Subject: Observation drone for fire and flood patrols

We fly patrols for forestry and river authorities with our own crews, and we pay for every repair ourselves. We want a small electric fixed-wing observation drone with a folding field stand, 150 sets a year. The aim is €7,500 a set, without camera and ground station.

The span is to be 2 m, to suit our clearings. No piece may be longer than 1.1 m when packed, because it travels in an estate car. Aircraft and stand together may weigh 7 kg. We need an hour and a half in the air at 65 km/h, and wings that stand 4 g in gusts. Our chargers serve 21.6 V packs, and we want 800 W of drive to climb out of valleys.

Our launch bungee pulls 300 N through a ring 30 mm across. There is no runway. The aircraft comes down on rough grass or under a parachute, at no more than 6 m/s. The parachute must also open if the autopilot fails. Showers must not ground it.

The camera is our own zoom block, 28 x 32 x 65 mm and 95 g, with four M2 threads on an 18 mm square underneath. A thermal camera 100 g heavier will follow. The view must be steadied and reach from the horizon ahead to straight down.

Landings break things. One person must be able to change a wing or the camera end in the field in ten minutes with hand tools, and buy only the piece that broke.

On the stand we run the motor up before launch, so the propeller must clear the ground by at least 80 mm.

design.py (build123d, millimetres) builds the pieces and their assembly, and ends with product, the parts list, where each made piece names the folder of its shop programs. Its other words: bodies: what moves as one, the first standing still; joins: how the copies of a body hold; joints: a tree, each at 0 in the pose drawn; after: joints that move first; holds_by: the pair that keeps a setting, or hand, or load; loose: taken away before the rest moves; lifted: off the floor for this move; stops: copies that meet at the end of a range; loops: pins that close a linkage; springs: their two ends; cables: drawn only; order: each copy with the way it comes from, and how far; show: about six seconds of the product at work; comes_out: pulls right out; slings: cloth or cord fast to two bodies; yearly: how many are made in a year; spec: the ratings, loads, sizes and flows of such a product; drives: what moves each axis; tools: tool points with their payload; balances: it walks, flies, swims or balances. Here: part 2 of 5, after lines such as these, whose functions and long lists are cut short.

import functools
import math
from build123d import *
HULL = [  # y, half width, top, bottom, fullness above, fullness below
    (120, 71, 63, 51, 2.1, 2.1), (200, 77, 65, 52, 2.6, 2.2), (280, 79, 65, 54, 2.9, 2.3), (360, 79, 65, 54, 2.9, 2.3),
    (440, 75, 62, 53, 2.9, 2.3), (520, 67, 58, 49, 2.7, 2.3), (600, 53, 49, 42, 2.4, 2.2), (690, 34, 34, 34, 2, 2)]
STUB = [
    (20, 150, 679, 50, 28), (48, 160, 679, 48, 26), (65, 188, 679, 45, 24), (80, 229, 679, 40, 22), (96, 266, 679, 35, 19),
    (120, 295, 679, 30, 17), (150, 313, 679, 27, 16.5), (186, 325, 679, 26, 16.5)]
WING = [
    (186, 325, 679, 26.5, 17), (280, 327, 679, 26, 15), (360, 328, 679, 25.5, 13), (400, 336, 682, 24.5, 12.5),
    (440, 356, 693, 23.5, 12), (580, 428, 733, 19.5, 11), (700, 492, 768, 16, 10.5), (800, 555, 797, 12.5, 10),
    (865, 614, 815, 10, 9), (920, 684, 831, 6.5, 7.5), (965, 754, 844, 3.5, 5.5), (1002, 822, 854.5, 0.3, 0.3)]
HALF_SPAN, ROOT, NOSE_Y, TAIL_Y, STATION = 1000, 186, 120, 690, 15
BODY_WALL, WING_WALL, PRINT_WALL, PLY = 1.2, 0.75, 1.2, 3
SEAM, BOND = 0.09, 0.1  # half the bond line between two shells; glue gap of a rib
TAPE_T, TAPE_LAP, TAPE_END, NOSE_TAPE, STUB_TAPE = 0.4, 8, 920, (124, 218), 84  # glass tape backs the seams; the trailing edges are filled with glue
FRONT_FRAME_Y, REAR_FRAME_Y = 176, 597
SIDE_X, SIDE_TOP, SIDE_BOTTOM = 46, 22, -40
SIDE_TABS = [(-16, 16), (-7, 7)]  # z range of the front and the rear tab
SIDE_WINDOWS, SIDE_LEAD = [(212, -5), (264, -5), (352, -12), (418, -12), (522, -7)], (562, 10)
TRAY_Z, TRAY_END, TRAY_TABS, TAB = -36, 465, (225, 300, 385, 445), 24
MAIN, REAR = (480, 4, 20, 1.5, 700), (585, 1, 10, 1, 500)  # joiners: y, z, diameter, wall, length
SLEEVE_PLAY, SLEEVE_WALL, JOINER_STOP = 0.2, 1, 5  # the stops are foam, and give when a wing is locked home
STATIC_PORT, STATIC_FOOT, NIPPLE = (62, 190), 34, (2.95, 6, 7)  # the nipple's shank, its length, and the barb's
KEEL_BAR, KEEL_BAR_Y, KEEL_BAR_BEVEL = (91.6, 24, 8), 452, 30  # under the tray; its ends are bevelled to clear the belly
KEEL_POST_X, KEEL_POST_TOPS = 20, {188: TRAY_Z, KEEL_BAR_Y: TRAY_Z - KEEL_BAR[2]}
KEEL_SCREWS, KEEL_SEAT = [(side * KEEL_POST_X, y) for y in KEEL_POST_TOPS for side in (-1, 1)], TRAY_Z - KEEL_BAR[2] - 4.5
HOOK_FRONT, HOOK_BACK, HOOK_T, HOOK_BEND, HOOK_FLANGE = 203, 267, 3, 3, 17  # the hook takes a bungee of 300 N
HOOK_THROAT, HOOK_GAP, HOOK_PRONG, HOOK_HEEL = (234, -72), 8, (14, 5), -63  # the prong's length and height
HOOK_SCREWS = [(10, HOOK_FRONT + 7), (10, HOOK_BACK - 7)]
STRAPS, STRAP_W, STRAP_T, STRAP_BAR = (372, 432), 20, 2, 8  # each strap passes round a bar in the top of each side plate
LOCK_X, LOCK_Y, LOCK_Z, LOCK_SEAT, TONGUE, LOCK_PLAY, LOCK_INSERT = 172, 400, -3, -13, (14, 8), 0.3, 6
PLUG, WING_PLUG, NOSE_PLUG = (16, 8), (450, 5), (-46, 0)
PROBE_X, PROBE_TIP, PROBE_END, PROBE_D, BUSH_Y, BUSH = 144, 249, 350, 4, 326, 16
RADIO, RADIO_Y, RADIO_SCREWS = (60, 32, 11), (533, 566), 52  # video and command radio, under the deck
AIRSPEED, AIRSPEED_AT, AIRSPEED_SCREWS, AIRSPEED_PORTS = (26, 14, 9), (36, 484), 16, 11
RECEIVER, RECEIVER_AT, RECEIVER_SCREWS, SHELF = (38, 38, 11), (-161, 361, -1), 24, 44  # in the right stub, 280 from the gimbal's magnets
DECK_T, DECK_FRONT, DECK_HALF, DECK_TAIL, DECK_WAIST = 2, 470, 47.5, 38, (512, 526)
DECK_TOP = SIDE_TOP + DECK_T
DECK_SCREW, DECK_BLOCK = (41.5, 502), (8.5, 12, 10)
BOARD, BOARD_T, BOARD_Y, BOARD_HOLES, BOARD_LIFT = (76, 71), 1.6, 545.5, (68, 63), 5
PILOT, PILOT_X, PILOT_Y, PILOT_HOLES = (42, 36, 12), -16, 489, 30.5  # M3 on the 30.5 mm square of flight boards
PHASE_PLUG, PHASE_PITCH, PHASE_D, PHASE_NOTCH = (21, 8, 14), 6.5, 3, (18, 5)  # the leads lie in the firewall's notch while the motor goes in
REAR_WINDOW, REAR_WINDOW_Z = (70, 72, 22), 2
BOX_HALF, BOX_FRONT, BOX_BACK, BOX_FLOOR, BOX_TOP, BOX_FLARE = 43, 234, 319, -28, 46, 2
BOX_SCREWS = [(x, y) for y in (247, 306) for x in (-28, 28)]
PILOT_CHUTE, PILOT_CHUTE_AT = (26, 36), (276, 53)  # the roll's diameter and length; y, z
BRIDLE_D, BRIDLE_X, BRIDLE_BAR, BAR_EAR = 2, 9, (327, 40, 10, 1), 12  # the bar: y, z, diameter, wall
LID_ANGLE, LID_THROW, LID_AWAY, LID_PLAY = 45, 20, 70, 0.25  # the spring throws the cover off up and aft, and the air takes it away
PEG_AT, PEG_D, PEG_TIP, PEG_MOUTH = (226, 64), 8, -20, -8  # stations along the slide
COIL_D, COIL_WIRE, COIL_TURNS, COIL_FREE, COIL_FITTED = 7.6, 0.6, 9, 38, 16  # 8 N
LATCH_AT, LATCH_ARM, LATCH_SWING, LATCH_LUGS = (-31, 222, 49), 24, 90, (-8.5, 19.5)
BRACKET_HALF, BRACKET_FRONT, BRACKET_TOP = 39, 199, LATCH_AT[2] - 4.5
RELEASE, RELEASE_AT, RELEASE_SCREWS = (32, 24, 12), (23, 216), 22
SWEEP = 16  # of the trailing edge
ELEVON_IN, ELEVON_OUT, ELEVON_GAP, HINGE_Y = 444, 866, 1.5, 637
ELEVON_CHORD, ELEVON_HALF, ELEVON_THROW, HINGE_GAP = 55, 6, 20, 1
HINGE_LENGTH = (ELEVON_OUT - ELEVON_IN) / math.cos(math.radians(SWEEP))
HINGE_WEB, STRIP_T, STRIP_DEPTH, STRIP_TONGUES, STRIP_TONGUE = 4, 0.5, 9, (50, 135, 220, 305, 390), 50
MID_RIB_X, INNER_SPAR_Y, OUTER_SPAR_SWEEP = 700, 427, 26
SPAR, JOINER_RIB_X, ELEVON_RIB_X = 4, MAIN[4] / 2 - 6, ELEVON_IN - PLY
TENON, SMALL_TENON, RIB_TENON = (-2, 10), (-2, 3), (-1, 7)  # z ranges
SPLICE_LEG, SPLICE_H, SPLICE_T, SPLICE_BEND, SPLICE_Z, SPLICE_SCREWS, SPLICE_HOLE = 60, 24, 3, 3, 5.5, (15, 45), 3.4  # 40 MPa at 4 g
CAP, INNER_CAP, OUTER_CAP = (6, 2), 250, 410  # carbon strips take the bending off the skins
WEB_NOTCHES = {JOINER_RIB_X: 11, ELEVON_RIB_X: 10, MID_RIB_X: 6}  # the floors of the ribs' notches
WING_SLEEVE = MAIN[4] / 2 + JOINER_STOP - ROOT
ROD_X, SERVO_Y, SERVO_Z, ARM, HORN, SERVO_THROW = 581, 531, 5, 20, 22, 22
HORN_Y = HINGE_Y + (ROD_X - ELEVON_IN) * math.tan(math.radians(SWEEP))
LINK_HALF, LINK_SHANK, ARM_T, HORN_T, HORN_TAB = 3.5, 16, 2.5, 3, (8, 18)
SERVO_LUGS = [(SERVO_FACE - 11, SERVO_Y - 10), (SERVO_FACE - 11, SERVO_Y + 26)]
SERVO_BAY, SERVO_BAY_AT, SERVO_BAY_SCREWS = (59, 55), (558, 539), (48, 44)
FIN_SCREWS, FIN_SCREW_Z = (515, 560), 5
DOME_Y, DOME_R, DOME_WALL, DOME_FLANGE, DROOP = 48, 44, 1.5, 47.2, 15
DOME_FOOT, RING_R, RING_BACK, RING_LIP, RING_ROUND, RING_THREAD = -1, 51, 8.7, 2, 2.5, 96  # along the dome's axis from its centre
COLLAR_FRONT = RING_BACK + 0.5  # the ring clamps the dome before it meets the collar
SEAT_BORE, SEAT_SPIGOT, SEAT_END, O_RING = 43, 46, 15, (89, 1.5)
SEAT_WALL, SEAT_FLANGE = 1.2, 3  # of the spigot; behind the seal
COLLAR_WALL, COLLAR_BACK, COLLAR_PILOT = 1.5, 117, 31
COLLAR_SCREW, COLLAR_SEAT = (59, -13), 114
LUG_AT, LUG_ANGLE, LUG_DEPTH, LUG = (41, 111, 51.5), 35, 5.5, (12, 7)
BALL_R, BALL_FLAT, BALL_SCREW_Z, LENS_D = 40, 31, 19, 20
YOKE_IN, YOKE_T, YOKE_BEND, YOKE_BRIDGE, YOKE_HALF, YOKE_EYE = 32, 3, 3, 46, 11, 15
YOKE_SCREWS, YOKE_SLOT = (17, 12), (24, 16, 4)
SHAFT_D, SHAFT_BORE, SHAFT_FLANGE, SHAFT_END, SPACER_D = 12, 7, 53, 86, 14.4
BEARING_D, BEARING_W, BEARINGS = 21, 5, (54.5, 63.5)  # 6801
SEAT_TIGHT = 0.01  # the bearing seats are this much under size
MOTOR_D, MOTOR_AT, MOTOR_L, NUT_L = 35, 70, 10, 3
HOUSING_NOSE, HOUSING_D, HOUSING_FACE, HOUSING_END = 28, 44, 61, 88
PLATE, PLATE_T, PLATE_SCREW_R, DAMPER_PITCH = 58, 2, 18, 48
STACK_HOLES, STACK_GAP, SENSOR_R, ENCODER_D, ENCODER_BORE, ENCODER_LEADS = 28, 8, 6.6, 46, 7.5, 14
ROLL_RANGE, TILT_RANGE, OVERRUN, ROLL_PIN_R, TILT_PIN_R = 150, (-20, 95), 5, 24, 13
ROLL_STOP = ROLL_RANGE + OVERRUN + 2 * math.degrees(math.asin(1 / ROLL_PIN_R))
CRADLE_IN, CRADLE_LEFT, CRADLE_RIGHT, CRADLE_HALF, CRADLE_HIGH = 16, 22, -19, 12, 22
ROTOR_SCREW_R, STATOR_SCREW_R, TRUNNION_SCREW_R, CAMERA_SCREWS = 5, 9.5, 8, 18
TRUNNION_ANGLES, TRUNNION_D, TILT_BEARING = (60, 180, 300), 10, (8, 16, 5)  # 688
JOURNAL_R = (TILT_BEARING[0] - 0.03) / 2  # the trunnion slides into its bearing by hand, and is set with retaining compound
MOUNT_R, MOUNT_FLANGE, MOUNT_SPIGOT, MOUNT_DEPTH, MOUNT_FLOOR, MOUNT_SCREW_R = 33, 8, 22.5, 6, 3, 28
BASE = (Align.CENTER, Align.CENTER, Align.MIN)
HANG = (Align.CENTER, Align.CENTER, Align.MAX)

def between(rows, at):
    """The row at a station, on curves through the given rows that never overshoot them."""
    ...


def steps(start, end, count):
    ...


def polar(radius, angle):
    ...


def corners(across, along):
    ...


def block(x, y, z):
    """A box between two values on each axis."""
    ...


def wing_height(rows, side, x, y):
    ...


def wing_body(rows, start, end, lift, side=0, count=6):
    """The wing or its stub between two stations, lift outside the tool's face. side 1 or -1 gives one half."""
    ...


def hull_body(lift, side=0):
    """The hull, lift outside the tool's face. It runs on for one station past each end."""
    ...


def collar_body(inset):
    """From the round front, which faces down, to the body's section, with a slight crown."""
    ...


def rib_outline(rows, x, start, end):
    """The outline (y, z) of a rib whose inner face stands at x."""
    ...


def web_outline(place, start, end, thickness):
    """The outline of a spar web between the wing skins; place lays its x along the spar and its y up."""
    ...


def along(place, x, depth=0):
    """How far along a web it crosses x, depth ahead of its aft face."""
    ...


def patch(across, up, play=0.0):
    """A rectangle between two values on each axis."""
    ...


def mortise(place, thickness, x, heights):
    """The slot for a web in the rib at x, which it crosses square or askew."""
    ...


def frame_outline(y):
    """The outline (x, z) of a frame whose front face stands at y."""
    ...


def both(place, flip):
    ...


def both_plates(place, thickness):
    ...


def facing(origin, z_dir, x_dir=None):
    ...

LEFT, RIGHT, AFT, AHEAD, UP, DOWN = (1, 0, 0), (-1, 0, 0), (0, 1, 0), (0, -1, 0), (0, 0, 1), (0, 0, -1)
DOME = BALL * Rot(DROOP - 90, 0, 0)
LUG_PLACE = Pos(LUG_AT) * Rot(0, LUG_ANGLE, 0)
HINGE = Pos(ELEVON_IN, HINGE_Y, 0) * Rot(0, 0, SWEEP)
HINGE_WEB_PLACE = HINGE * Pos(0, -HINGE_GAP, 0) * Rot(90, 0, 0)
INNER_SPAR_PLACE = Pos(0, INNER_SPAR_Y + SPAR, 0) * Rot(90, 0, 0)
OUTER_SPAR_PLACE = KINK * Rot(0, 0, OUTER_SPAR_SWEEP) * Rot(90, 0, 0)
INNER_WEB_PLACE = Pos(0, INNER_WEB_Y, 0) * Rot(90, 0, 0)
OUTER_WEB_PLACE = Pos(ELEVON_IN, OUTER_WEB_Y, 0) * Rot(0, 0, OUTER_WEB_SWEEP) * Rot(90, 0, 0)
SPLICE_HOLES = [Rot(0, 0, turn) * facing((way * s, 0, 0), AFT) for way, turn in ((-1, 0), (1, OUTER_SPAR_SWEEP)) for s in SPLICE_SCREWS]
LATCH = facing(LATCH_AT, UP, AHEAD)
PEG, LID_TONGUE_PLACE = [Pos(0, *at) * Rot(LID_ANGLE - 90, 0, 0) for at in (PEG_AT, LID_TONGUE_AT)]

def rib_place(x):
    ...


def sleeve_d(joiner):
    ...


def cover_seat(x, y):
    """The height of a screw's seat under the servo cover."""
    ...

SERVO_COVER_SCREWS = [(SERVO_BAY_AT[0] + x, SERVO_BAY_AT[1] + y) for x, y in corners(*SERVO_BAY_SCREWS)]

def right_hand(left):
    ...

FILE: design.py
# ================================================================ frames, ribs and trays
def make_nose_bulkhead():
    with BuildPart() as frame:
        with BuildSketch():
            add(frame_outline(NOSE_Y))
            RectangleRounded(2 * COLLAR_PILOT + 0.4, 2 * COLLAR_PILOT + 0.4, 10.2, mode=Mode.SUBTRACT)
            with Locations(COLLAR_SCREW, (-COLLAR_SCREW[0], COLLAR_SCREW[1])):
                Circle(2, mode=Mode.SUBTRACT)
            for side in (1, -1):
                with Locations(Pos(side * LUG_AT[0], LUG_AT[2]) * Rot(0, 0, -side * LUG_ANGLE) * Pos(0, -LUG_DEPTH - LUG[1] / 2)):
                    Rectangle(LUG[0] + 0.2, LUG[1] + 0.2, mode=Mode.SUBTRACT)
            with Locations(NOSE_PLUG):
                Rectangle(PLUG[1] + 0.2, PLUG[0] + 0.2, mode=Mode.SUBTRACT)
        extrude(amount=PLY)
    return frame.part


def side_slots(low, high):
    with BuildSketch(mode=Mode.PRIVATE) as slots:
        with Locations(*[(side * (SIDE_X + PLY / 2), (low + high) / 2) for side in (1, -1)]):
            Rectangle(PLY + 0.15, high - low + 0.15)
    return slots.sketch


def make_front_frame():
    with BuildPart() as frame:
        with BuildSketch():
            add(frame_outline(FRONT_FRAME_Y))
            add(side_slots(*SIDE_TABS[0]), mode=Mode.SUBTRACT)
            with Locations((0, -5)):
                RectangleRounded(74, 44, 10, mode=Mode.SUBTRACT)
            with Locations((0, 45)):
                SlotOverall(64, 18, mode=Mode.SUBTRACT)
            with Locations((0, TRAY_Z + PLY / 2)):
                Rectangle(TAB + 0.15, PLY + 0.15, mode=Mode.SUBTRACT)
            with GridLocations(2 * between(HULL, FRONT_FRAME_Y)[1], 0, 2, 1):  # the seam tapes pass here
                Rectangle(4.4, 28, mode=Mode.SUBTRACT)
            with Locations((61, 0), (-61, 0)):
                SlotOverall(34, 14, rotation=90, mode=Mode.SUBTRACT)
        extrude(amount=PLY)
    return frame.part


def make_rear_frame():
    with BuildPart() as frame:
        with BuildSketch():
            add(frame_outline(REAR_FRAME_Y))
            add(side_slots(*SIDE_TABS[1]), mode=Mode.SUBTRACT)
            with Locations((0, REAR_WINDOW_Z)):
                RectangleRounded(*REAR_WINDOW, mode=Mode.SUBTRACT)
            add(patch((-DECK_TAIL, DECK_TAIL), (SIDE_TOP, DECK_TOP), 0.4), mode=Mode.SUBTRACT)  # the deck's tail slides into these notches
        extrude(amount=PLY)
    return frame.part


def make_firewall():
    with BuildPart() as frame:
        with BuildSketch():
            add(frame_outline(TAIL_Y - PLY))
            Circle(MOUNT_SPIGOT + 0.35, mode=Mode.SUBTRACT)
            with Locations((0, MOUNT_SPIGOT)):
                RectangleRounded(PHASE_NOTCH[0], 2 * PHASE_NOTCH[1], 2, mode=Mode.SUBTRACT)
            with PolarLocations(MOUNT_SCREW_R, 4, 45):
                Circle(2, mode=Mode.SUBTRACT)
        extrude(amount=PLY)
    return frame.part


def joiner_holes():
    with BuildSketch(mode=Mode.PRIVATE) as holes:
        for joiner in (MAIN, REAR):
            with Locations(joiner[:2]):
                Circle(sleeve_d(joiner) / 2 + 0.075)
    return holes.sketch


def make_side_plate():
    front, (front_tab, rear_tab) = FRONT_FRAME_Y + PLY, SIDE_TABS
    with BuildPart() as plate:
        with BuildSketch():
            Polygon((front, SIDE_BOTTOM), (TRAY_END + 6, SIDE_BOTTOM), (540, -30), (REAR_FRAME_Y, -15), (REAR_FRAME_Y, 17), (560, SIDE_TOP), (front, SIDE_TOP), align=None)
            for y, (low, high) in ((FRONT_FRAME_Y, front_tab), (REAR_FRAME_Y, rear_tab)):
                with Locations((y + PLY / 2, 0)):
                    Rectangle(PLY, high - low)
            with Locations(BRIDLE_BAR[:2]):
                Circle(BAR_EAR)
                Polygon((-BAR_EAR, 0), (-BAR_EAR - 8, SIDE_TOP - BRIDLE_BAR[1]), (BAR_EAR + 8, SIDE_TOP - BRIDLE_BAR[1]), (BAR_EAR, 0), align=None)
                Circle(BRIDLE_BAR[2] / 2 + 0.075, mode=Mode.SUBTRACT)
            add(joiner_holes(), mode=Mode.SUBTRACT)
            with Locations(*[(y, TRAY_Z + PLY / 2) for y in TRAY_TABS]):
                Rectangle(TAB + 0.15, PLY + 0.15, mode=Mode.SUBTRACT)
            with Locations(*SIDE_WINDOWS):
                RectangleRounded(42, 28, 10, mode=Mode.SUBTRACT)
            with Locations(*[(y, SIDE_TOP - STRAP_BAR - 2) for y in STRAPS]):
                RectangleRounded(STRAP_W + 4, 4, 1.5, mode=Mode.SUBTRACT)
            with Locations((DECK_SCREW[1], SIDE_TOP - DECK_BLOCK[2] / 2)):
                Circle(2.1, mode=Mode.SUBTRACT)
            with Locations(SIDE_LEAD):
                Circle(4, mode=Mode.SUBTRACT)
        extrude(amount=PLY)
    return plate.part


def make_battery_tray():
    front = FRONT_FRAME_Y + PLY
    with BuildPart() as tray:
        with BuildSketch():
            with Locations((0, (front + TRAY_END) / 2)):
                Rectangle(2 * SIDE_X, TRAY_END - front)
            with Locations(*[(0, y) for y in TRAY_TABS]):
                Rectangle(2 * (SIDE_X + PLY), TAB)
            with Locations((0, FRONT_FRAME_Y + PLY / 2)):
                Rectangle(TAB, PLY)
            with Locations(*KEEL_SCREWS, *BOX_SCREWS):
                Circle(2, mode=Mode.SUBTRACT)
            with Locations(*HOOK_SCREWS):
                Circle(1.7, mode=Mode.SUBTRACT)
        extrude(amount=PLY)
    return tray.part


def make_floor_doubler():
    with BuildPart() as doubler:
        with BuildSketch():
            with Locations((0, (HOOK_FRONT + HOOK_BACK) / 2)):
                RectangleRounded(2 * SIDE_X - 0.4, HOOK_BACK - HOOK_FRONT + 8, 3)
            with Locations(*HOOK_SCREWS):
                Circle(2, mode=Mode.SUBTRACT)
            with Locations(*BOX_SCREWS[:2]):
                Circle(1.7, mode=Mode.SUBTRACT)
        extrude(amount=PLY)
    return doubler.part


def make_keel_bar():
    """It hangs under z = 0, and carries the landing from the keel's rear posts out to the side plates."""
    length, width, height = KEEL_BAR
    with BuildPart() as bar:
        with BuildSketch(Plane.XZ):
            Trapezoid(length, height, 90 - KEEL_BAR_BEVEL, rotation=180, align=(Align.CENTER, Align.MIN))
        extrude(amount=width / 2, both=True)
        with GridLocations(2 * KEEL_POST_X, 0, 2, 1):
            Hole(1.7)
    return bar.part


def make_receiver_shelf():
    """About the receiver's middle; its right edge lies in the body rib."""
    with BuildPart() as shelf:
        with BuildSketch() as outline:
            add(patch((-ROOT - RECEIVER_AT[0], SHELF / 2), (-SHELF / 2, SHELF / 2)))
            fillet(outline.vertices().group_by(Axis.X)[-1], 6)
            with GridLocations(RECEIVER_SCREWS, 0, 2, 1):
                Circle(1.5, mode=Mode.SUBTRACT)
        extrude(amount=PLY)
    return shelf.part


def make_avionics_deck():
    """It carries the avionics except the receiver, and comes out forward through the battery's bay."""
    with BuildPart() as deck:
        with BuildSketch() as outline:
            side = [(DECK_HALF, DECK_FRONT), (DECK_HALF, DECK_WAIST[0]), (DECK_TAIL, DECK_WAIST[1]), (DECK_TAIL, REAR_FRAME_Y + PLY)]
            Polygon(*side, *[(-x, y) for x, y in side[::-1]], align=None)
            fillet(outline.vertices(), 1.5)
            with Locations(DECK_SCREW, (-DECK_SCREW[0], DECK_SCREW[1]), *[(x, BOARD_Y + y) for x, y in corners(*BOARD_HOLES)],
                           *[(PILOT_X + x, PILOT_Y + y) for x, y in corners(PILOT_HOLES, PILOT_HOLES)]):
                Circle(1.6, mode=Mode.SUBTRACT)
            for side in (1, -1):
                with Locations(*[(side * RADIO_SCREWS / 2, y) for y in RADIO_Y], (AIRSPEED_AT[0], AIRSPEED_AT[1] + side * AIRSPEED_SCREWS / 2)):
                    Circle(1.4, mode=Mode.SUBTRACT)
            with Locations(*[(0, y) for y in RADIO_Y], (0, REAR_FRAME_Y + 2)):
                RectangleRounded(40, 24, 6, mode=Mode.SUBTRACT)
            with Locations((PILOT_X, PILOT_Y + 2)):  # the autopilot's leads pass here
                RectangleRounded(18, 24, 4, mode=Mode.SUBTRACT)
            with Locations((BRIDLE_X, DECK_FRONT)):  # the bridle's rear leg leans aft into this notch
                SlotOverall(30, 6, rotation=90, mode=Mode.SUBTRACT)
        extrude(amount=DECK_T)
    return deck.part


def make_deck_block():
    """About its screw; the peg sets it in the side plate."""
    wall = SIDE_X - DECK_SCREW[0]
    with BuildPart() as piece:
        add(block((wall - DECK_BLOCK[0], wall), (-DECK_BLOCK[1] / 2, DECK_BLOCK[1] / 2), (-DECK_BLOCK[2], 0)))
        with Locations(facing((wall, 0, -DECK_BLOCK[2] / 2), LEFT)):
            add(turned([(0, 0), (2, 0), (2, PLY - 0.5), (1.5, PLY), (0, PLY)]))
        Cylinder(1.1, DECK_BLOCK[2], align=HANG, mode=Mode.SUBTRACT)
    return piece.part


def root_rib(rows, x, screw_hole, tongue_play, plug_play):
    with BuildSketch(mode=Mode.PRIVATE) as rib:
        add(rib_outline(rows, x, 0, 664))
        add(joiner_holes(), mode=Mode.SUBTRACT)
        with Locations((LOCK_Y, LOCK_Z + TONGUE[1] / 2)):
            Rectangle(TONGUE[0] + 2 * tongue_play, TONGUE[1] + 2 * tongue_play, mode=Mode.SUBTRACT)
        with Locations(WING_PLUG):
            Rectangle(PLUG[0] + 2 * plug_play, PLUG[1] + 2 * plug_play, mode=Mode.SUBTRACT)
        with Locations(*[(y, FIN_SCREW_Z) for y in FIN_SCREWS]):
            Circle(screw_hole / 2, mode=Mode.SUBTRACT)
    return rib.sketch


def make_body_rib():
    _, y, z = RECEIVER_AT
    with BuildPart() as rib:
        with BuildSketch():
            add(root_rib(STUB, ROOT - PLY, 3.2, 0.5, BOND))
            add(patch((y - SHELF / 2, y + SHELF / 2), (z - PLY, z), 0.15), mode=Mode.SUBTRACT)
            add(patch((y - RECEIVER[1] / 2, y + RECEIVER[1] / 2), (z, z + RECEIVER[2]), 1), mode=Mode.SUBTRACT)  # the receiver slides in here; on the left, a hand reaches the pitot hose
        extrude(amount=PLY)
    return rib.part


def make_root_rib():
    """The fin screws' heads stand in it. The wing's plug is put in by hand on its slack lead, and the rib passes clear over it."""
    with BuildPart() as rib:
        with BuildSketch():
            add(root_rib(WING, ROOT, 6.6, BOND, 2))
            add([mortise(INNER_SPAR_PLACE, SPAR, ROOT, TENON), mortise(INNER_WEB_PLACE, PLY, ROOT, RIB_TENON)], mode=Mode.SUBTRACT)
            with Locations((362, 4)):
                SlotOverall(30, 14, mode=Mode.SUBTRACT)
        extrude(amount=PLY)
    return rib.part


def web_notch(place, x):
    return mortise(place, PLY, x, (WEB_NOTCHES[x], 40))


def behind_the_tape(x):
    return between(WING, x + PLY)[1] + TAPE_LAP + 1.5


def make_joiner_rib():
    """It leads the load at the main joiner's end into the spar and the skins."""
    with BuildPart() as rib:
        with BuildSketch():
            add(rib_outline(WING, JOINER_RIB_X, INNER_SPAR_Y + SPAR + 0.05, 664))
            add(patch((INNER_SPAR_Y, INNER_SPAR_Y + SPAR + 1), TENON))
            add([joiner_holes(), web_notch(INNER_WEB_PLACE, JOINER_RIB_X)], mode=Mode.SUBTRACT)
            with Locations(WING_PLUG):
                Circle(4, mode=Mode.SUBTRACT)
        extrude(amount=PLY)
    return rib.part


def make_elevon_rib():
    aft = INNER_SPAR_Y + SPAR
    with BuildPart() as rib:
        with BuildSketch():
            add(rib_outline(WING, ELEVON_RIB_X, behind_the_tape(ELEVON_RIB_X), 680))
            add([mortise(INNER_SPAR_PLACE, SPAR, ELEVON_RIB_X, TENON), mortise(INNER_WEB_PLACE, PLY, ELEVON_RIB_X, RIB_TENON),
                 mortise(HINGE_WEB_PLACE, HINGE_WEB, ELEVON_RIB_X, SMALL_TENON), web_notch(OUTER_WEB_PLACE, ELEVON_RIB_X)], mode=Mode.SUBTRACT)
            add(patch((aft, aft + SPLICE_T + 0.5), (SPLICE_Z - SPLICE_H / 2, SPLICE_Z + SPLICE_H / 2), 0.15), mode=Mode.SUBTRACT)
            with Locations((396, 4), (496, 5)):
                SlotOverall(34, 14, mode=Mode.SUBTRACT)
        extrude(amount=PLY)
    return rib.part


def make_middle_rib():
    spar = mortise(OUTER_SPAR_PLACE, SPAR, MID_RIB_X, RIB_TENON).bounding_box()
    end = mortise(HINGE_WEB_PLACE, HINGE_WEB, MID_RIB_X, RIB_TENON).bounding_box().min.X
    with BuildPart() as rib:
        with BuildSketch():
            add(rib_outline(WING, MID_RIB_X, spar.max.X, end))
            add(patch((spar.min.X, spar.max.X + 1), RIB_TENON))
            add(web_notch(OUTER_WEB_PLACE, MID_RIB_X), mode=Mode.SUBTRACT)
            with Locations((595, 3)):
                SlotOverall(44, 11, mode=Mode.SUBTRACT)
        extrude(amount=PLY)
    return rib.part


def make_tip_rib():
    with BuildPart() as rib:
        with BuildSketch():
            add(rib_outline(WING, ELEVON_OUT, behind_the_tape(ELEVON_OUT), 802))
            add([mortise(OUTER_SPAR_PLACE, SPAR, ELEVON_OUT, SMALL_TENON), mortise(HINGE_WEB_PLACE, HINGE_WEB, ELEVON_OUT, SMALL_TENON)], mode=Mode.SUBTRACT)
            with Locations((668, 1), (712, 1)):
                SlotOverall(34, 8, mode=Mode.SUBTRACT)
        extrude(amount=PLY)
    return rib.part


def tenoned_web(place, thickness, ribs, tenons):
    """A web between the ribs at two stations, with a tenon in each rib that has one."""
    start, end = along(place, ribs[0] + PLY), along(place, ribs[1], thickness)
    with BuildSketch(mode=Mode.PRIVATE) as web:
        add(web_outline(place, start, end, thickness))
        for reach, heights in zip(((along(place, ribs[0], thickness), start + 1), (end - 1, along(place, ribs[1] + PLY))), tenons):
            if heights:
                add(patch(reach, heights))
    return web.sketch


def rib_slot(place, thickness, x, heights):
    """The slot in a web for the rib at x."""
    return patch((along(place, x, thickness), along(place, x + PLY)), heights, 0.15)


def make_inner_spar():
    with BuildPart() as spar:
        with BuildSketch():
            add(tenoned_web(INNER_SPAR_PLACE, SPAR, (ROOT, ELEVON_RIB_X), (TENON, TENON)))
            add(rib_slot(INNER_SPAR_PLACE, SPAR, JOINER_RIB_X, TENON), mode=Mode.SUBTRACT)
            with Locations(*[(ELEVON_IN - s, SPLICE_Z) for s in SPLICE_SCREWS]):
                Circle(2, mode=Mode.SUBTRACT)
        extrude(amount=SPAR)
    return spar.part


def make_outer_spar():
    with BuildPart() as spar:
        with BuildSketch():
            add(tenoned_web(OUTER_SPAR_PLACE, SPAR, (ELEVON_RIB_X, ELEVON_OUT), (None, SMALL_TENON)))
            add(rib_slot(OUTER_SPAR_PLACE, SPAR, MID_RIB_X, RIB_TENON), mode=Mode.SUBTRACT)
            with Locations(*[(s, SPLICE_Z) for s in SPLICE_SCREWS]):
                Circle(2, mode=Mode.SUBTRACT)
        extrude(amount=SPAR)
    return spar.part


SPLICE_LEAD = (SPLICE_BEND + SPLICE_T) * math.tan(math.radians(OUTER_SPAR_SWEEP / 2))


def make_spar_splice():
    """About the kink. It passes through the elevon rib, is glued and screwed to the aft faces of both spars, and serves both wings."""
    with BuildPart() as splice:
        with BuildSketch():
            with BuildLine():
                ends = []
                for aft in (0, SPLICE_T):
                    leg = Line((-SPLICE_LEG, aft), (-SPLICE_LEAD, aft))
                    bend = JernArc(leg @ 1, leg % 1, SPLICE_BEND + SPLICE_T - aft, OUTER_SPAR_SWEEP)
                    ends.append(PolarLine(bend @ 1, SPLICE_LEG - SPLICE_LEAD, OUTER_SPAR_SWEEP) @ 1)
                Line(*ends)
                Line((-SPLICE_LEG, 0), (-SPLICE_LEG, SPLICE_T))
            make_face()
        extrude(amount=SPLICE_H / 2, both=True)
        with Locations(*SPLICE_HOLES):
            Cylinder(SPLICE_HOLE / 2, 3 * SPLICE_T, mode=Mode.SUBTRACT)
    return splice.part


def spar_cap(length):
    with BuildPart() as cap:
        Box(length, *CAP, align=(Align.MIN, Align.CENTER, Align.MIN))
    return cap.part


def cap_places(place, start, length):
    """On a spar's front face in both wings, each cap as near its skin as a straight strip can lie."""
    places, runs = [], steps(0, length, 10)
    for side in (1, -1):
        heights = [wing_height(WING, side, *tuple((place * Pos(start + s, 0, SPAR + CAP[1])).position)[:2]) for s in runs]
        slope = (heights[-1] - heights[0]) / length
        level = min(height - slope * s for height, s in zip(heights, runs)) - 0.4 - CAP[0] / 2
        places += both_plates(place * Pos(start, side * level, SPAR) * Rot(0, 0, side * math.degrees(math.atan(slope))), CAP[1])
    return places


def make_inner_web():
    with BuildPart() as web:
        with BuildSketch():
            add(tenoned_web(INNER_WEB_PLACE, PLY, (ROOT, ELEVON_RIB_X), (RIB_TENON, RIB_TENON)))
            add(rib_slot(INNER_WEB_PLACE, PLY, JOINER_RIB_X, (-40, WEB_NOTCHES[JOINER_RIB_X])), mode=Mode.SUBTRACT)
            with Locations(*[(x, 3) for x in (218, 266, 314, 394)]):
                SlotOverall(38, 15, mode=Mode.SUBTRACT)
        extrude(amount=PLY)
    return web.part


def make_outer_web():
    with BuildPart() as web:
        with BuildSketch():
            add(web_outline(OUTER_WEB_PLACE, along(OUTER_WEB_PLACE, ELEVON_RIB_X, PLY), along(OUTER_WEB_PLACE, MID_RIB_X + PLY), PLY))
            add([rib_slot(OUTER_WEB_PLACE, PLY, x, (-40, WEB_NOTCHES[x])) for x in (ELEVON_RIB_X, MID_RIB_X)], mode=Mode.SUBTRACT)
            with Locations(*[(s, 2.5) for s in range(38, 250, 49)]):
                SlotOverall(38, 10, mode=Mode.SUBTRACT)
        extrude(amount=PLY)
    return web.part


def make_hinge_spar():
    with BuildPart() as spar:
        with BuildSketch():
            add(tenoned_web(HINGE_WEB_PLACE, HINGE_WEB, (ELEVON_RIB_X, ELEVON_OUT), (SMALL_TENON, SMALL_TENON)))
            with Locations(*[(s, -STRIP_T / 2 - 0.05) for s in STRIP_TONGUES]):  # the hinge strip's tongues are glued on the slots' floors
                Rectangle(STRIP_TONGUE + 1, 3, align=(Align.CENTER, Align.MIN), mode=Mode.SUBTRACT)
        extrude(amount=HINGE_WEB)
    return spar.part


# ================================================================ joiners and locks
def tube(outside, bore, length):
    with BuildPart() as piece:
        with BuildSketch():
            Circle(outside / 2)
            if bore:
                Circle(bore / 2, mode=Mode.SUBTRACT)
        extrude(amount=length)
    return piece.part


def make_main_joiner():
    return tube(MAIN[2], MAIN[2] - 2 * MAIN[3], MAIN[4])


def make_rear_joiner():
    return tube(REAR[2], REAR[2] - 2 * REAR[3], REAR[4])


def make_main_body_sleeve():
    return tube(sleeve_d(MAIN), MAIN[2] + SLEEVE_PLAY, 2 * ROOT)


def make_rear_body_sleeve():
    return tube(sleeve_d(REAR), REAR[2] + SLEEVE_PLAY, 2 * ROOT)


def make_main_wing_sleeve():
    return tube(sleeve_d(MAIN), MAIN[2] + SLEEVE_PLAY, WING_SLEEVE)


def make_rear_wing_sleeve():
    return tube(sleeve_d(REAR), REAR[2] + SLEEVE_PLAY, WING_SLEEVE)


def make_main_joiner_stop():
    return tube(MAIN[2] + 0.1, 0, JOINER_STOP)


def make_rear_joiner_stop():
    return tube(REAR[2] + 0.1, 0, JOINER_STOP)


def make_lock_tongue():
    """Along x from the lock screw; it stands on z = 0."""
    flange = ROOT + PLY - LOCK_X
    with BuildPart() as tongue:
        add(block((-8, flange), (-TONGUE[0] / 2, TONGUE[0] / 2), (0, TONGUE[1])))
        chamfer(tongue.faces().sort_by(Axis.X)[0].edges(), 1)
        add(block((flange, flange + 3), (-12, 12), (-4, TONGUE[1] + 4)))
        add(turned([(0, 0), (2.9, 0), (2.15, 0.75), (2.15, TONGUE[1]), (0, TONGUE[1])]), mode=Mode.SUBTRACT)
    return tongue.part


LOCK_TOP = TONGUE[1] + 2 * LOCK_PLAY + LOCK_INSERT


def make_lock_socket():
    """The thumbscrew passes through the tongue as a shear pin, into an insert in the roof."""
    face, half = ROOT - PLY - LOCK_X, TONGUE[0] / 2 + LOCK_PLAY
    with BuildPart() as socket:
        add(block((-10, face), (-half - 2.5, half + 2.5), (-3, TONGUE[1] + 3)))
        add(block((face - 2.5, face), (-16, 16), (-8, TONGUE[1] + 8)))
        Cylinder(4.5, LOCK_Z - LOCK_SEAT, align=HANG)
        Cylinder(5, LOCK_TOP, align=BASE)
        add(block((-10, face), (-half, half), (-LOCK_PLAY, TONGUE[1] + LOCK_PLAY)), mode=Mode.SUBTRACT)
        Cylinder(2.15, 40, mode=Mode.SUBTRACT)
        with Locations((0, 0, LOCK_TOP)):
            Cylinder(2.5, LOCK_INSERT + LOCK_PLAY, align=HANG, mode=Mode.SUBTRACT)
    return socket.part


# ================================================================ elevons and their drive
ELEVON_SECTION = [(0.8, -2), (1.8, -ELEVON_HALF), (ELEVON_CHORD, -1.1), (ELEVON_CHORD, 1.1), (1.8, ELEVON_HALF), (0.8, 2)]
ELEVON_ENDS = [s / math.cos(math.radians(SWEEP)) for s in (ELEVON_GAP, ELEVON_OUT - ELEVON_IN - ELEVON_GAP)]
HORN_SLOT = HINGE.inverse() * Pos(ROD_X - LINK_HALF - HORN_T / 2, HORN_Y + sum(HORN_TAB) / 2)


def horn_slot():
    with BuildSketch(mode=Mode.PRIVATE) as slot:
        with Locations(HORN_SLOT):
            SlotOverall(HORN_TAB[1] - HORN_TAB[0] + HORN_T + 0.2, HORN_T + 0.2, rotation=90)
    return slot.sketch


def make_elevon():
    """Along its hinge line. It is the same above and below, so that it serves both wings. Cedar for skinned foam"""
    with BuildPart() as elevon:
        with BuildSketch(Plane.YZ.offset(-10)):
            Polygon(*ELEVON_SECTION, align=None)
        extrude(amount=HINGE_LENGTH + 40)
        for end, way in zip(ELEVON_ENDS, (1, -1)):  # the ends lie along the airflow
            split(bisect_by=Plane((end, 0, 0), z_dir=polar(way, -SWEEP)))
        add(block((-10, HINGE_LENGTH + 30), (0, STRIP_DEPTH), (-STRIP_T / 2 - 0.05, STRIP_T / 2 + 0.05)), mode=Mode.SUBTRACT)
        extrude(horn_slot(), amount=10, dir=UP, both=True, mode=Mode.SUBTRACT)
    return elevon.part


def make_hinge_strip():  # aramid cloth
    with BuildPart() as strip:
        with BuildSketch():
            with Locations((sum(STRIP_TONGUES) / 5, -HINGE_GAP + 0.1)):
                Rectangle(STRIP_TONGUES[-1] - STRIP_TONGUES[0] + STRIP_TONGUE + 10, HINGE_GAP + 6, align=(Align.CENTER, Align.MIN))
            with Locations(*[(s, 0) for s in STRIP_TONGUES]):
                Rectangle(STRIP_TONGUE, HINGE_GAP + HINGE_WEB, align=(Align.CENTER, Align.MAX))
        extrude(amount=STRIP_T)
    return strip.part


def make_horn():
    """Its origin lies on the hinge line, under the pin."""
    with BuildPart() as horn:
        with BuildSketch():
            with BuildLine():
                Polyline((-3, HORN - 2.6), (3, ELEVON_HALF + 0.2), (HORN_TAB[0], ELEVON_HALF + 0.2), (HORN_TAB[0], -4), (HORN_TAB[1], -4), (HORN_TAB[1], ELEVON_HALF), (3, HORN + 2.6))
                ThreePointArc((3, HORN + 2.6), (-2.6, HORN + 3), (-3, HORN - 2.6))
            make_face()
            with Locations((0, HORN)):
                Circle(1.1, mode=Mode.SUBTRACT)
        extrude(amount=HORN_T)
    return horn.part

@functools.cache
def make_left_servo_frame():
    x, y = SERVO_BAY_AT
    with BuildPart() as frame:
        with BuildSketch(Plane.XY.offset(-15)):
            with Locations(SERVO_BAY_AT):
                RectangleRounded(SERVO_BAY[0] + 4.4, SERVO_BAY[1] + 4.4, 6)
                RectangleRounded(SERVO_BAY[0] + 1, SERVO_BAY[1] + 1, 4.5, mode=Mode.SUBTRACT)
        extrude(amount=40)
        for px, py in SERVO_COVER_SCREWS:
            with Locations((px + math.copysign(1.8, px - x), py + math.copysign(1.8, py - y), cover_seat(px, py) + 3)):
                Box(9, 9, 8, align=BASE)
            with Locations((px, py, 0)):
                Cylinder(0.85, 30, mode=Mode.SUBTRACT)
        for px, py in SERVO_LUGS:
            with Locations((px, py + math.copysign(4.2, py - y), SERVO_Z + 1)):
                Box(7, 13.6, 20, align=BASE)
            with Locations((px, py, SERVO_Z)):
                Cylinder(0.85, 8, align=BASE, mode=Mode.SUBTRACT)
        with Locations(rib_place(x - SERVO_BAY[0] / 2) * Pos(y, SERVO_Z)):
            Cylinder(4.5, 10, mode=Mode.SUBTRACT)
        add(wing_body(WING, x - 40, x + 40, -BOND), mode=Mode.INTERSECT)
    return frame.part


@functools.cache
def make_left_servo_cover():
    x = SERVO_BAY_AT[0]
    with BuildPart() as cover:
        with BuildSketch():
            with Locations(SERVO_BAY_AT):
                RectangleRounded(SERVO_BAY[0] - 0.8, SERVO_BAY[1] - 0.8, 4.6)
        extrude(amount=-20)
        add(wing_body(WING, x - 40, x + 40, WING_WALL), mode=Mode.INTERSECT)
        add(wing_body(WING, x - 40, x + 40, WING_WALL - 1), mode=Mode.SUBTRACT)
        with Locations(*[(px, py, cover_seat(px, py)) for px, py in SERVO_COVER_SCREWS]):
            Cylinder(2.8, 3, align=BASE)
            Cylinder(1.2, 10, mode=Mode.SUBTRACT)
    return cover.part


def make_right_servo_frame():
    return right_hand(make_left_servo_frame())


def make_right_servo_cover():
    return right_hand(make_left_servo_cover())


# ================================================================ probe and launch hook
def make_probe():
    return tube(PROBE_D, PROBE_D - 1, PROBE_END - PROBE_TIP)


def make_probe_bush():
    with BuildPart() as bush:
        add(block((PROBE_X - 6, PROBE_X + 6), (BUSH_Y, BUSH_Y + BUSH), (-20, 5)))
        add(wing_body(STUB, PROBE_X - 10, PROBE_X + 10, -BOND), mode=Mode.INTERSECT)
        with Locations(facing((PROBE_X, BUSH_Y, 0), AFT)):
            Cylinder(PROBE_D / 2 + 0.05, BUSH, align=BASE, mode=Mode.SUBTRACT)
    return bush.part


def make_static_boss():
    with BuildPart() as boss:
        with Locations((*STATIC_PORT, STATIC_FOOT)):
            Cylinder(5, 25, align=BASE)
            Cylinder(NIPPLE[0] / 2 + 0.1, 25, align=BASE, mode=Mode.SUBTRACT)
        add(hull_body(-BOND), mode=Mode.INTERSECT)
    return boss.part


def hook_blade():
    """The hook's outline (y, z) below its bend. The prong points aft, so that the tow line drops off."""
    (y, z), top = HOOK_THROAT, TRAY_Z - HOOK_T - HOOK_BEND
    low, high = z - HOOK_GAP / 2, z + HOOK_GAP / 2
    with BuildSketch(mode=Mode.PRIVATE) as blade:
        with BuildLine():
            Polyline((y, high), (HOOK_BACK, HOOK_HEEL), (HOOK_BACK, top), (HOOK_FRONT, top), (HOOK_FRONT, top - 12), (y - 16, low - HOOK_PRONG[1]),
                     (y + HOOK_PRONG[0], low - HOOK_PRONG[1]), (y + HOOK_PRONG[0], low), (y, low))
            ThreePointArc((y, low), (y - HOOK_GAP / 2, z), (y, high))
        make_face()
        fillet([v for v in blade.vertices() if v.Y < top and v.X != y], 2)
    return blade.sketch


def make_launch_hook():
    with BuildPart() as hook:
        with BuildSketch(Plane.XZ.offset(-HOOK_BACK)):
            with Locations((HOOK_T / 2 + HOOK_BEND, TRAY_Z - HOOK_T - HOOK_BEND)):
                Circle(HOOK_BEND + HOOK_T)
                Circle(HOOK_BEND, mode=Mode.SUBTRACT)
                Rectangle(10, 10, align=(Align.MAX, Align.MIN), mode=Mode.INTERSECT)
            with Locations((HOOK_FLANGE, TRAY_Z)):
                Rectangle(HOOK_FLANGE - HOOK_T / 2 - HOOK_BEND, HOOK_T, align=(Align.MAX, Align.MAX))
        extrude(amount=HOOK_BACK - HOOK_FRONT)
        with BuildSketch(Plane.YZ):
            add(hook_blade())
        extrude(amount=HOOK_T / 2, both=True)
        with Locations(*[(x, y, TRAY_Z) for x, y in HOOK_SCREWS]):
            Cylinder(1.7, HOOK_T, align=HANG, mode=Mode.SUBTRACT)
    return hook.part


# ================================================================ parachute bay
def box_room(inset, floor, top):
    """It widens toward its open top, so that the bag comes free at once."""
    shrink = 2 * (inset + (BOX_TOP - top) * math.tan(math.radians(BOX_FLARE)))
    with BuildPart(mode=Mode.PRIVATE) as room:
        with BuildSketch(Plane((0, (BOX_FRONT + BOX_BACK) / 2, top))):
            RectangleRounded(2 * BOX_HALF - shrink, BOX_BACK - BOX_FRONT - shrink, 10 - inset)
        extrude(amount=floor - top, taper=BOX_FLARE)
    return room.part


def make_parachute_box():
    """Its bracket carries the latch servo, the release unit and the socket of the cover's peg."""
    seat = PEG_TIP - COIL_FITTED
    with BuildPart() as box:
        add(box_room(0, BOX_FLOOR, BOX_TOP))
        with BuildSketch(Plane.XY.offset(BRACKET_TOP)) as bracket:
            add(patch((-BRACKET_HALF, BRACKET_HALF), (BRACKET_FRONT, BOX_FRONT + 10)))
            fillet(bracket.vertices().group_by(Axis.Y)[0], 5)
        extrude(amount=-PLY)
        with BuildSketch(Plane.YZ.offset(-20), Plane.YZ.offset(7.5)):  # gussets
            Polygon((BRACKET_FRONT + 2, BRACKET_TOP - 1), (BOX_FRONT + 2, BRACKET_TOP - 36), (BOX_FRONT + 2, BRACKET_TOP - 1), align=None)
        extrude(amount=PRINT_WALL)
        with Locations(PEG * Pos(0, 0, PEG_MOUTH)):
            Cylinder(PEG_D / 2 + 1.7, PEG_MOUTH - seat + 2, align=HANG)
        with Locations(PEG):  # the spring's end coil grips the spigot
            bore, spigot = PEG_D / 2 + LID_PLAY, COIL_D / 2 - COIL_WIRE + 0.02
            add(turned([(1, seat - 2), (1, seat + 2), (spigot - 0.5, seat + 2), (spigot, seat + 1.5), (spigot, seat), (bore, seat), (bore, PEG_MOUTH - 0.6),
                        (bore + 0.6, PEG_MOUTH), (0, PEG_MOUTH), (0, seat - 2)]), mode=Mode.SUBTRACT)
        with Locations(*[LATCH * Pos(x, 0, -4.5) for x in LATCH_LUGS]):
            Cylinder(2.8, 7, align=HANG)
            Cylinder(0.85, 7, align=HANG, mode=Mode.SUBTRACT)
        add(LATCH * block((-6.3, 17.3), (-6.3, 6.3), (-30, 0)), mode=Mode.SUBTRACT)
        with Locations((*RELEASE_AT, BRACKET_TOP)):
            Cylinder(4.5, PLY, align=HANG, mode=Mode.SUBTRACT)  # the servo's plug passes here
            with GridLocations(0, RELEASE_SCREWS, 1, 2):
                Cylinder(1.4, PLY, align=HANG, mode=Mode.SUBTRACT)
        for (x, y), floor in zip(BOX_SCREWS, (2 * PLY, 2 * PLY, PLY, PLY)):  # feet on the doubler and on the tray
            with Locations((x, y, TRAY_Z + floor)):
                Cylinder(5, BOX_FLOOR - TRAY_Z - floor + 0.5, align=BASE)
                Cylinder(1.7, 10, align=BASE, mode=Mode.SUBTRACT)
        add(box_room(PRINT_WALL, BOX_FLOOR + PRINT_WALL, BOX_TOP), mode=Mode.SUBTRACT)
    return box.part


def make_lid_spring():
    return tube(COIL_D, COIL_D - 2 * COIL_WIRE, COIL_FITTED)


def make_bridle_bar():
    return tube(BRIDLE_BAR[2], BRIDLE_BAR[2] - 2 * BRIDLE_BAR[3], 2 * (SIDE_X + PLY))


def make_parachute():
    """The canopy in its bag; the cover holds the pilot chute rolled up on top of it."""
    with BuildPart() as pack:
        add(box_room(PRINT_WALL + 0.2, BOX_FLOOR + PRINT_WALL, BOX_TOP - 1))
        fillet(pack.faces().sort_by(Axis.Z)[-1].edges(), 5)
        with Locations(facing((0, *PILOT_CHUTE_AT), LEFT)):
            Cylinder(PILOT_CHUTE[0] / 2, PILOT_CHUTE[1])
        with Locations(*[(x, y, BOX_FLOOR + PRINT_WALL) for x, y in BOX_SCREWS]):  # it gives over the screws' heads
            Cylinder(3.5, 2, align=BASE, mode=Mode.SUBTRACT)
    return pack.part


# ================================================================ camera module
def turned(profile):
    """A piece revolved about z from its half section of (radius, z)."""
    with BuildPart(mode=Mode.PRIVATE) as piece:
        with BuildSketch(Plane.XZ):
            Polygon(*profile, align=None)
        revolve(axis=Axis.Z)
    return piece.part


def blind_hole(d, depth, drill=None, drilled=None):
    """A hole down from z = 0, with the drill's point; a thread is drawn at its major diameter."""
    drill, drilled = drill or d, drilled or depth
    steps_in = [(drill / 2, -depth), (drill / 2, -drilled)] if drill < d else []
    return turned([(0, 0), (d / 2, 0), (d / 2, -depth), *steps_in, (0, -drilled - 0.3 * drill)])


def make_collar():
    with BuildPart() as room:
        add(collar_body(COLLAR_WALL))
        split(bisect_by=Plane(DOME).offset(SEAT_END))
        split(bisect_by=Plane.XZ.offset(-COLLAR_BACK))
        for side in (1, -1):  # bosses round the screws
            with Locations(facing((side * COLLAR_SCREW[0], DOME_Y, COLLAR_SCREW[1]), AFT)):
                Cylinder(5.5, 80, align=BASE, mode=Mode.SUBTRACT)
        with Locations(*both(LUG_PLACE * Pos(0, 0, -LUG_DEPTH), "x")):
            Cylinder(6.3, 12, align=BASE, mode=Mode.SUBTRACT)
    with BuildPart() as collar:
        add(collar_body(0))
        add(room.part, mode=Mode.SUBTRACT)
        with Locations(DOME):
            Cylinder(SEAT_SPIGOT + 0.1, SEAT_END + 1, align=BASE, mode=Mode.SUBTRACT)
        with BuildSketch(Plane.XZ.offset(-NOSE_Y + 0.5)):  # pilot in the bulkhead
            RectangleRounded(2 * COLLAR_PILOT, 2 * COLLAR_PILOT, 10)
            RectangleRounded(2 * COLLAR_PILOT - 3, 2 * COLLAR_PILOT - 3, 8.5, mode=Mode.SUBTRACT)
        extrude(amount=-PLY)
        for side in (1, -1):
            with Locations(facing((side * COLLAR_SCREW[0], NOSE_Y, COLLAR_SCREW[1]), AHEAD)):
                Cylinder(5, 1, align=BASE)
                Cylinder(1.7, 20, mode=Mode.SUBTRACT)
            with Locations(facing((side * COLLAR_SCREW[0], COLLAR_SEAT, COLLAR_SCREW[1]), AHEAD)):
                Cylinder(4, 70, align=BASE, mode=Mode.SUBTRACT)
        with Locations(*both(LUG_PLACE * Pos(0, 0, 2 - LUG_DEPTH), "x")):
            Cylinder(5, 10, align=BASE, mode=Mode.SUBTRACT)
            Cylinder(1.7, 6, mode=Mode.SUBTRACT)
        with Locations(*both(LUG_PLACE * Pos(0, 8, -LUG_DEPTH), "x")):
            Box(LUG[0] + 0.6, 8, LUG[1] + 0.3, align=HANG, mode=Mode.SUBTRACT)
        with BuildSketch(Plane.XZ.offset(-COLLAR_BACK)):  # the back wall carries the gimbal
            Circle(HOUSING_D / 2 + 5)
            with GridLocations(DAMPER_PITCH, DAMPER_PITCH, 2, 2):
                Circle(1.7)
            with Locations(NOSE_PLUG):
                Rectangle(PLUG[1] + 0.2, PLUG[0] + 0.2)
        extrude(amount=-PLY, mode=Mode.SUBTRACT)
    return collar.part


def make_collar_lug():
    with BuildPart() as lug:
        add(block((-LUG[0] / 2, LUG[0] / 2), (-6, NOSE_Y + PLY - LUG_AT[1]), (-LUG[1], 0)))
        chamfer(lug.faces().sort_by(Axis.Y)[0].edges(), 1)
        add(block((-LUG[0] / 2 - 3, LUG[0] / 2 + 3), (NOSE_Y + PLY - LUG_AT[1], NOSE_Y + PLY - LUG_AT[1] + 2), (-LUG[1] - 3, 0)))
        Cylinder(2, LUG[1], align=HANG, mode=Mode.SUBTRACT)
    return lug.part


def make_dome():
    """About the centre of its sphere, the crown toward +z."""
    with BuildPart() as dome:
        Sphere(DOME_R + DOME_WALL)
        split(bisect_by=Plane.XY.offset(-DOME_FOOT))
        with Locations((0, 0, -DOME_FOOT)):
            Cylinder(DOME_FLANGE, DOME_WALL, align=BASE)
        Sphere(DOME_R, mode=Mode.SUBTRACT)
    return dome.part


RING_FRONT = DOME_FOOT - DOME_WALL - RING_LIP
RING_BORE = DOME_R + DOME_WALL + 0.4
RING_PROFILE = [(RING_BORE, RING_FRONT), (RING_R, RING_FRONT), (RING_R, RING_BACK), (RING_THREAD / 2, RING_BACK),
                (RING_THREAD / 2, RING_FRONT + RING_LIP + 2), (RING_THREAD / 2 + 0.3, RING_FRONT + RING_LIP + 2), (RING_THREAD / 2 + 0.3, RING_FRONT + RING_LIP), (RING_BORE, RING_FRONT + RING_LIP)]
GROOVE = (O_RING[0] / 2, O_RING[0] / 2 + 2, 1.2)  # inner and outer radius, depth
SEAT_PROFILE = [(SEAT_BORE, DOME_FOOT), (GROOVE[0], DOME_FOOT), (GROOVE[0], DOME_FOOT + GROOVE[2]), (GROOVE[1], DOME_FOOT + GROOVE[2]), (GROOVE[1], DOME_FOOT),
                (RING_THREAD / 2 - 0.6, DOME_FOOT), (RING_THREAD / 2, DOME_FOOT + 0.6), (RING_THREAD / 2, COLLAR_FRONT - 0.6), (RING_THREAD / 2 - 0.6, COLLAR_FRONT), (SEAT_SPIGOT, COLLAR_FRONT),
                (SEAT_SPIGOT, SEAT_END - 0.5), (SEAT_SPIGOT - 0.5, SEAT_END), (SEAT_SPIGOT - SEAT_WALL, SEAT_END), (SEAT_SPIGOT - SEAT_WALL, DOME_FOOT + SEAT_FLANGE), (SEAT_BORE, DOME_FOOT + SEAT_FLANGE)]


def make_dome_ring():
    with BuildPart() as ring:
        add(turned(RING_PROFILE))
        fillet(ring.faces().sort_by(Axis.Z)[0].outer_wire().edges(), RING_ROUND)
    return ring.part


def make_dome_seat():
    return turned(SEAT_PROFILE)


def make_gimbal_plate():
    with BuildPart() as plate:
        with BuildSketch():
            RectangleRounded(PLATE, PLATE, 5)
            Circle(HOUSING_NOSE / 2 + 0.1, mode=Mode.SUBTRACT)
            with GridLocations(DAMPER_PITCH, DAMPER_PITCH, 2, 2):
                Circle(1.7, mode=Mode.SUBTRACT)
            with PolarLocations(PLATE_SCREW_R, 4):
                Circle(1.4, mode=Mode.SUBTRACT)
            with Locations(polar(ROLL_PIN_R, ROLL_STOP), polar(ROLL_PIN_R, -ROLL_STOP)):
                Circle(1, mode=Mode.SUBTRACT)
        extrude(amount=PLATE_T)
    return plate.part


ROLL_SEAT_R = (BEARING_D - SEAT_TIGHT) / 2
HOUSING_PROFILE = [(BEARING_D / 2 + 0.3, BEARINGS[0]), (HOUSING_NOSE / 2 - 0.5, BEARINGS[0]), (HOUSING_NOSE / 2, BEARINGS[0] + 0.5), (HOUSING_NOSE / 2, HOUSING_FACE),
                   (HOUSING_D / 2, HOUSING_FACE), (HOUSING_D / 2, HOUSING_END), (MOTOR_D / 2 + 0.5, HOUSING_END), (MOTOR_D / 2, HOUSING_END - 0.5), (MOTOR_D / 2, MOTOR_AT),
                   (15, MOTOR_AT), (15, BEARINGS[1] + BEARING_W), (BEARING_D / 2 + 0.3, BEARINGS[1] + BEARING_W), (ROLL_SEAT_R, BEARINGS[1] + BEARING_W - 0.3), (ROLL_SEAT_R, BEARINGS[1]),
                   (9.5, BEARINGS[1]), (9.5, BEARINGS[0] + BEARING_W), (ROLL_SEAT_R, BEARINGS[0] + BEARING_W), (ROLL_SEAT_R, BEARINGS[0] + 0.3)]


def make_roll_housing():
    with BuildPart() as housing:
        add(turned(HOUSING_PROFILE))
        with Locations(*[facing((*polar(PLATE_SCREW_R, a), HOUSING_FACE), DOWN) for a in range(0, 360, 90)]):
            add(blind_hole(2.5, 5, 2.05, 6.5), mode=Mode.SUBTRACT)
        with Locations(*[(x, y, HOUSING_END) for x, y in corners(STACK_HOLES, STACK_HOLES)]):
            add(blind_hole(2, 6, 1.6, 7.5), mode=Mode.SUBTRACT)
    return housing.part


ROTOR_END = MOTOR_AT + MOTOR_L
SHAFT_PROFILE = [(SHAFT_BORE / 2, YOKE_BRIDGE + 0.5), (SHAFT_D / 2 - 0.5, YOKE_BRIDGE + 0.5), (SHAFT_D / 2 - 0.1, YOKE_BRIDGE + 0.9), (SHAFT_D / 2 - 0.1, YOKE_BRIDGE + YOKE_T),
                 (14, YOKE_BRIDGE + YOKE_T), (14, SHAFT_FLANGE), (SPACER_D / 2, SHAFT_FLANGE), (SPACER_D / 2, BEARINGS[0]), (SHAFT_D / 2, BEARINGS[0]), (SHAFT_D / 2, ROTOR_END + NUT_L - 0.5),
                 (SHAFT_D / 2 - 0.5, ROTOR_END + NUT_L), (4.5, ROTOR_END + NUT_L), (4.5, SHAFT_END), (SHAFT_BORE / 2, SHAFT_END)]


def make_roll_shaft():
    with BuildPart() as shaft:
        add(turned(SHAFT_PROFILE))
        with Locations(*[(x, y, YOKE_BRIDGE) for x, y in corners(*YOKE_SCREWS)]):
            Cylinder(1.25, SHAFT_FLANGE - YOKE_BRIDGE, align=BASE, mode=Mode.SUBTRACT)
    return shaft.part


def make_bearing_spacer():
    return tube(SPACER_D, SHAFT_D + 0.1, BEARINGS[1] - BEARINGS[0] - BEARING_W)


def make_rotor_spacer():
    return tube(SPACER_D, SHAFT_D + 0.1, MOTOR_AT - BEARINGS[1] - BEARING_W)


def yoke_arm():
    """One arm, flat: its eye at the origin, running toward +x."""
    with BuildSketch(mode=Mode.PRIVATE) as arm:
        Circle(YOKE_EYE)
        Rectangle(YOKE_BRIDGE - YOKE_BEND, 2 * YOKE_HALF, align=(Align.MIN, Align.CENTER))
        with Locations((YOKE_SLOT[0], 0)):
            SlotOverall(*YOKE_SLOT[1:], mode=Mode.SUBTRACT)
    return arm.sketch


def make_yoke():
    """About the centre of the ball, in the aircraft's directions."""
    with BuildPart() as yoke:
        with BuildSketch() as bridge:
            for inset, mode in ((0, Mode.ADD), (YOKE_T, Mode.SUBTRACT)):
                with Locations((0, YOKE_BRIDGE + YOKE_T - 20)):
                    RectangleRounded(2 * (YOKE_IN + YOKE_T - inset), 40 - 2 * inset, YOKE_BEND + YOKE_T - inset, mode=mode)
            split(bisect_by=Plane.XZ.offset(YOKE_BEND - YOKE_BRIDGE), keep=Keep.BOTTOM)
        extrude(amount=YOKE_HALF, both=True)
        with BuildSketch(Plane.YZ.offset(YOKE_IN), Plane.YZ.offset(-YOKE_IN - YOKE_T)):
            add(yoke_arm())
            Circle(TRUNNION_D / 2, mode=Mode.SUBTRACT)
        extrude(amount=YOKE_T)
        with BuildSketch(Plane.XZ.offset(-YOKE_BRIDGE)):
            Circle(SHAFT_D / 2)
            with GridLocations(*YOKE_SCREWS, 2, 2):
                Circle(1.4)
            with Locations((ROLL_PIN_R, 0)):
                Circle(1)
        extrude(amount=-YOKE_T, mode=Mode.SUBTRACT)
        with BuildSketch(Plane.YZ.offset(YOKE_IN)):
            with Locations(*[polar(TRUNNION_SCREW_R, a) for a in TRUNNION_ANGLES], (TILT_PIN_R, 0)):
                Circle(1)
        extrude(amount=YOKE_T, mode=Mode.SUBTRACT)
        with BuildSketch(Plane.YZ.offset(-YOKE_IN)):
            with PolarLocations(STATOR_SCREW_R, 4, 45):
                Circle(1.1)
        extrude(amount=-YOKE_T, mode=Mode.SUBTRACT)
    return yoke.part


TRUNNION_PROFILE = [(2.5, CRADLE_LEFT - 5), (3.7, CRADLE_LEFT - 5), (JOURNAL_R, CRADLE_LEFT - 4.7), (JOURNAL_R, CRADLE_LEFT), (TRUNNION_D / 2 - 0.03, CRADLE_LEFT),
                    (TRUNNION_D / 2 - 0.03, YOKE_IN + YOKE_T), (11, YOKE_IN + YOKE_T), (11, YOKE_IN + YOKE_T + 2), (3.5, YOKE_IN + YOKE_T + 2), (2.5, YOKE_IN + YOKE_T + 1)]


def make_trunnion():
    with BuildPart() as trunnion:
        add(turned(TRUNNION_PROFILE))
        with Locations(*[(*polar(TRUNNION_SCREW_R, a), YOKE_IN + YOKE_T) for a in TRUNNION_ANGLES]):
            Cylinder(1.1, 2, align=BASE, mode=Mode.SUBTRACT)
    return trunnion.part


def make_cradle():
    with BuildPart() as cradle:
        add(block((CRADLE_RIGHT, CRADLE_LEFT), (-CRADLE_HALF, CRADLE_HALF), (-CRADLE_HIGH, CRADLE_HIGH)))
        add(block((-CRADLE_IN, CRADLE_IN), (-CRADLE_HALF, CRADLE_HALF), (-CRADLE_IN, CRADLE_HIGH)), mode=Mode.SUBTRACT)
        with Locations(rib_place(CRADLE_LEFT)):  # the bearing's seat
            Cylinder((TILT_BEARING[1] - SEAT_TIGHT) / 2, TILT_BEARING[2], align=HANG, mode=Mode.SUBTRACT)
            Cylinder(TILT_BEARING[1] / 2 - 1, CRADLE_LEFT - CRADLE_IN, align=HANG, mode=Mode.SUBTRACT)
        with Locations(*[rib_place(CRADLE_RIGHT) * Pos(polar(ROTOR_SCREW_R, a)) for a in range(45, 360, 90)]):
            Cylinder(1.1, 3, align=BASE, mode=Mode.SUBTRACT)
        with Locations(*[(x, y, -CRADLE_HIGH) for x, y in corners(CAMERA_SCREWS, CAMERA_SCREWS)]):
            Cylinder(1.1, 6, align=BASE, mode=Mode.SUBTRACT)
        for x, way in ((CRADLE_LEFT, LEFT), (CRADLE_RIGHT, RIGHT)):
            with Locations(facing((x, 0, BALL_SCREW_Z), way)):
                Cylinder(1, abs(x) - CRADLE_IN, align=HANG, mode=Mode.SUBTRACT)
            with Locations(facing((x, 0, -BALL_SCREW_Z), way)):
                add(blind_hole(2, 4.5, 1.6, 6), mode=Mode.SUBTRACT)
    return cradle.part


def ball_half(side, cradle_face, hole):
    with BuildPart(mode=Mode.PRIVATE) as half:
        for inset, mode in ((0, Mode.ADD), (PRINT_WALL, Mode.SUBTRACT)):
            with BuildSketch():
                Circle(BALL_R - inset)
                with Locations((side * ((BALL_FLAT + 0.1) / 2 - inset), 0)):
                    Rectangle(BALL_FLAT - 0.1, BALL_R + 1, align=(Align.CENTER, Align.MIN), mode=Mode.INTERSECT)
            revolve(axis=Axis.X, mode=mode)
        with Locations(*[facing((cradle_face, 0, z), (side, 0, 0)) for z in (BALL_SCREW_Z, -BALL_SCREW_Z)]):
            Cylinder(3.5, BALL_FLAT - abs(cradle_face) - 0.5, align=BASE)
            Cylinder(1.15, 4, mode=Mode.SUBTRACT)
            with Locations((0, 0, 2)):
                Cylinder(2.3, 20, align=BASE, mode=Mode.SUBTRACT)
        with Locations(rib_place(side * BALL_FLAT)):
            Cylinder(hole / 2, 6, mode=Mode.SUBTRACT)
        with Locations(facing((0, 0, 0), AHEAD)):
            Cylinder(LENS_D / 2 + 0.5, BALL_R + 1, align=BASE, mode=Mode.SUBTRACT)
    return half.part


def make_left_ball_shell():
    with BuildPart() as half:
        add(ball_half(1, CRADLE_LEFT, 12))
        with BuildSketch(Plane.YZ.offset(BALL_FLAT)):  # the stop pin runs in this slot
            SlotArc(Edge.make_circle(TILT_PIN_R, start_angle=-TILT_RANGE[1] - OVERRUN + 1, end_angle=-TILT_RANGE[0] + OVERRUN - 1), 2.5)
        extrude(amount=-2, mode=Mode.SUBTRACT)
    return half.part


def make_right_ball_shell():
    return ball_half(-1, CRADLE_RIGHT, 29.5)


def make_encoder_board():
    with BuildPart() as board:
        with BuildSketch():
            Circle(ENCODER_D / 2)
            Circle(ENCODER_BORE / 2, mode=Mode.SUBTRACT)
            with Locations((-ENCODER_LEADS, 0)):  # the motor's leads pass here
                Circle(2, mode=Mode.SUBTRACT)
            with GridLocations(STACK_HOLES, STACK_HOLES, 2, 2):
                Circle(1.1, mode=Mode.SUBTRACT)
        extrude(amount=BOARD_T)
    return board.part
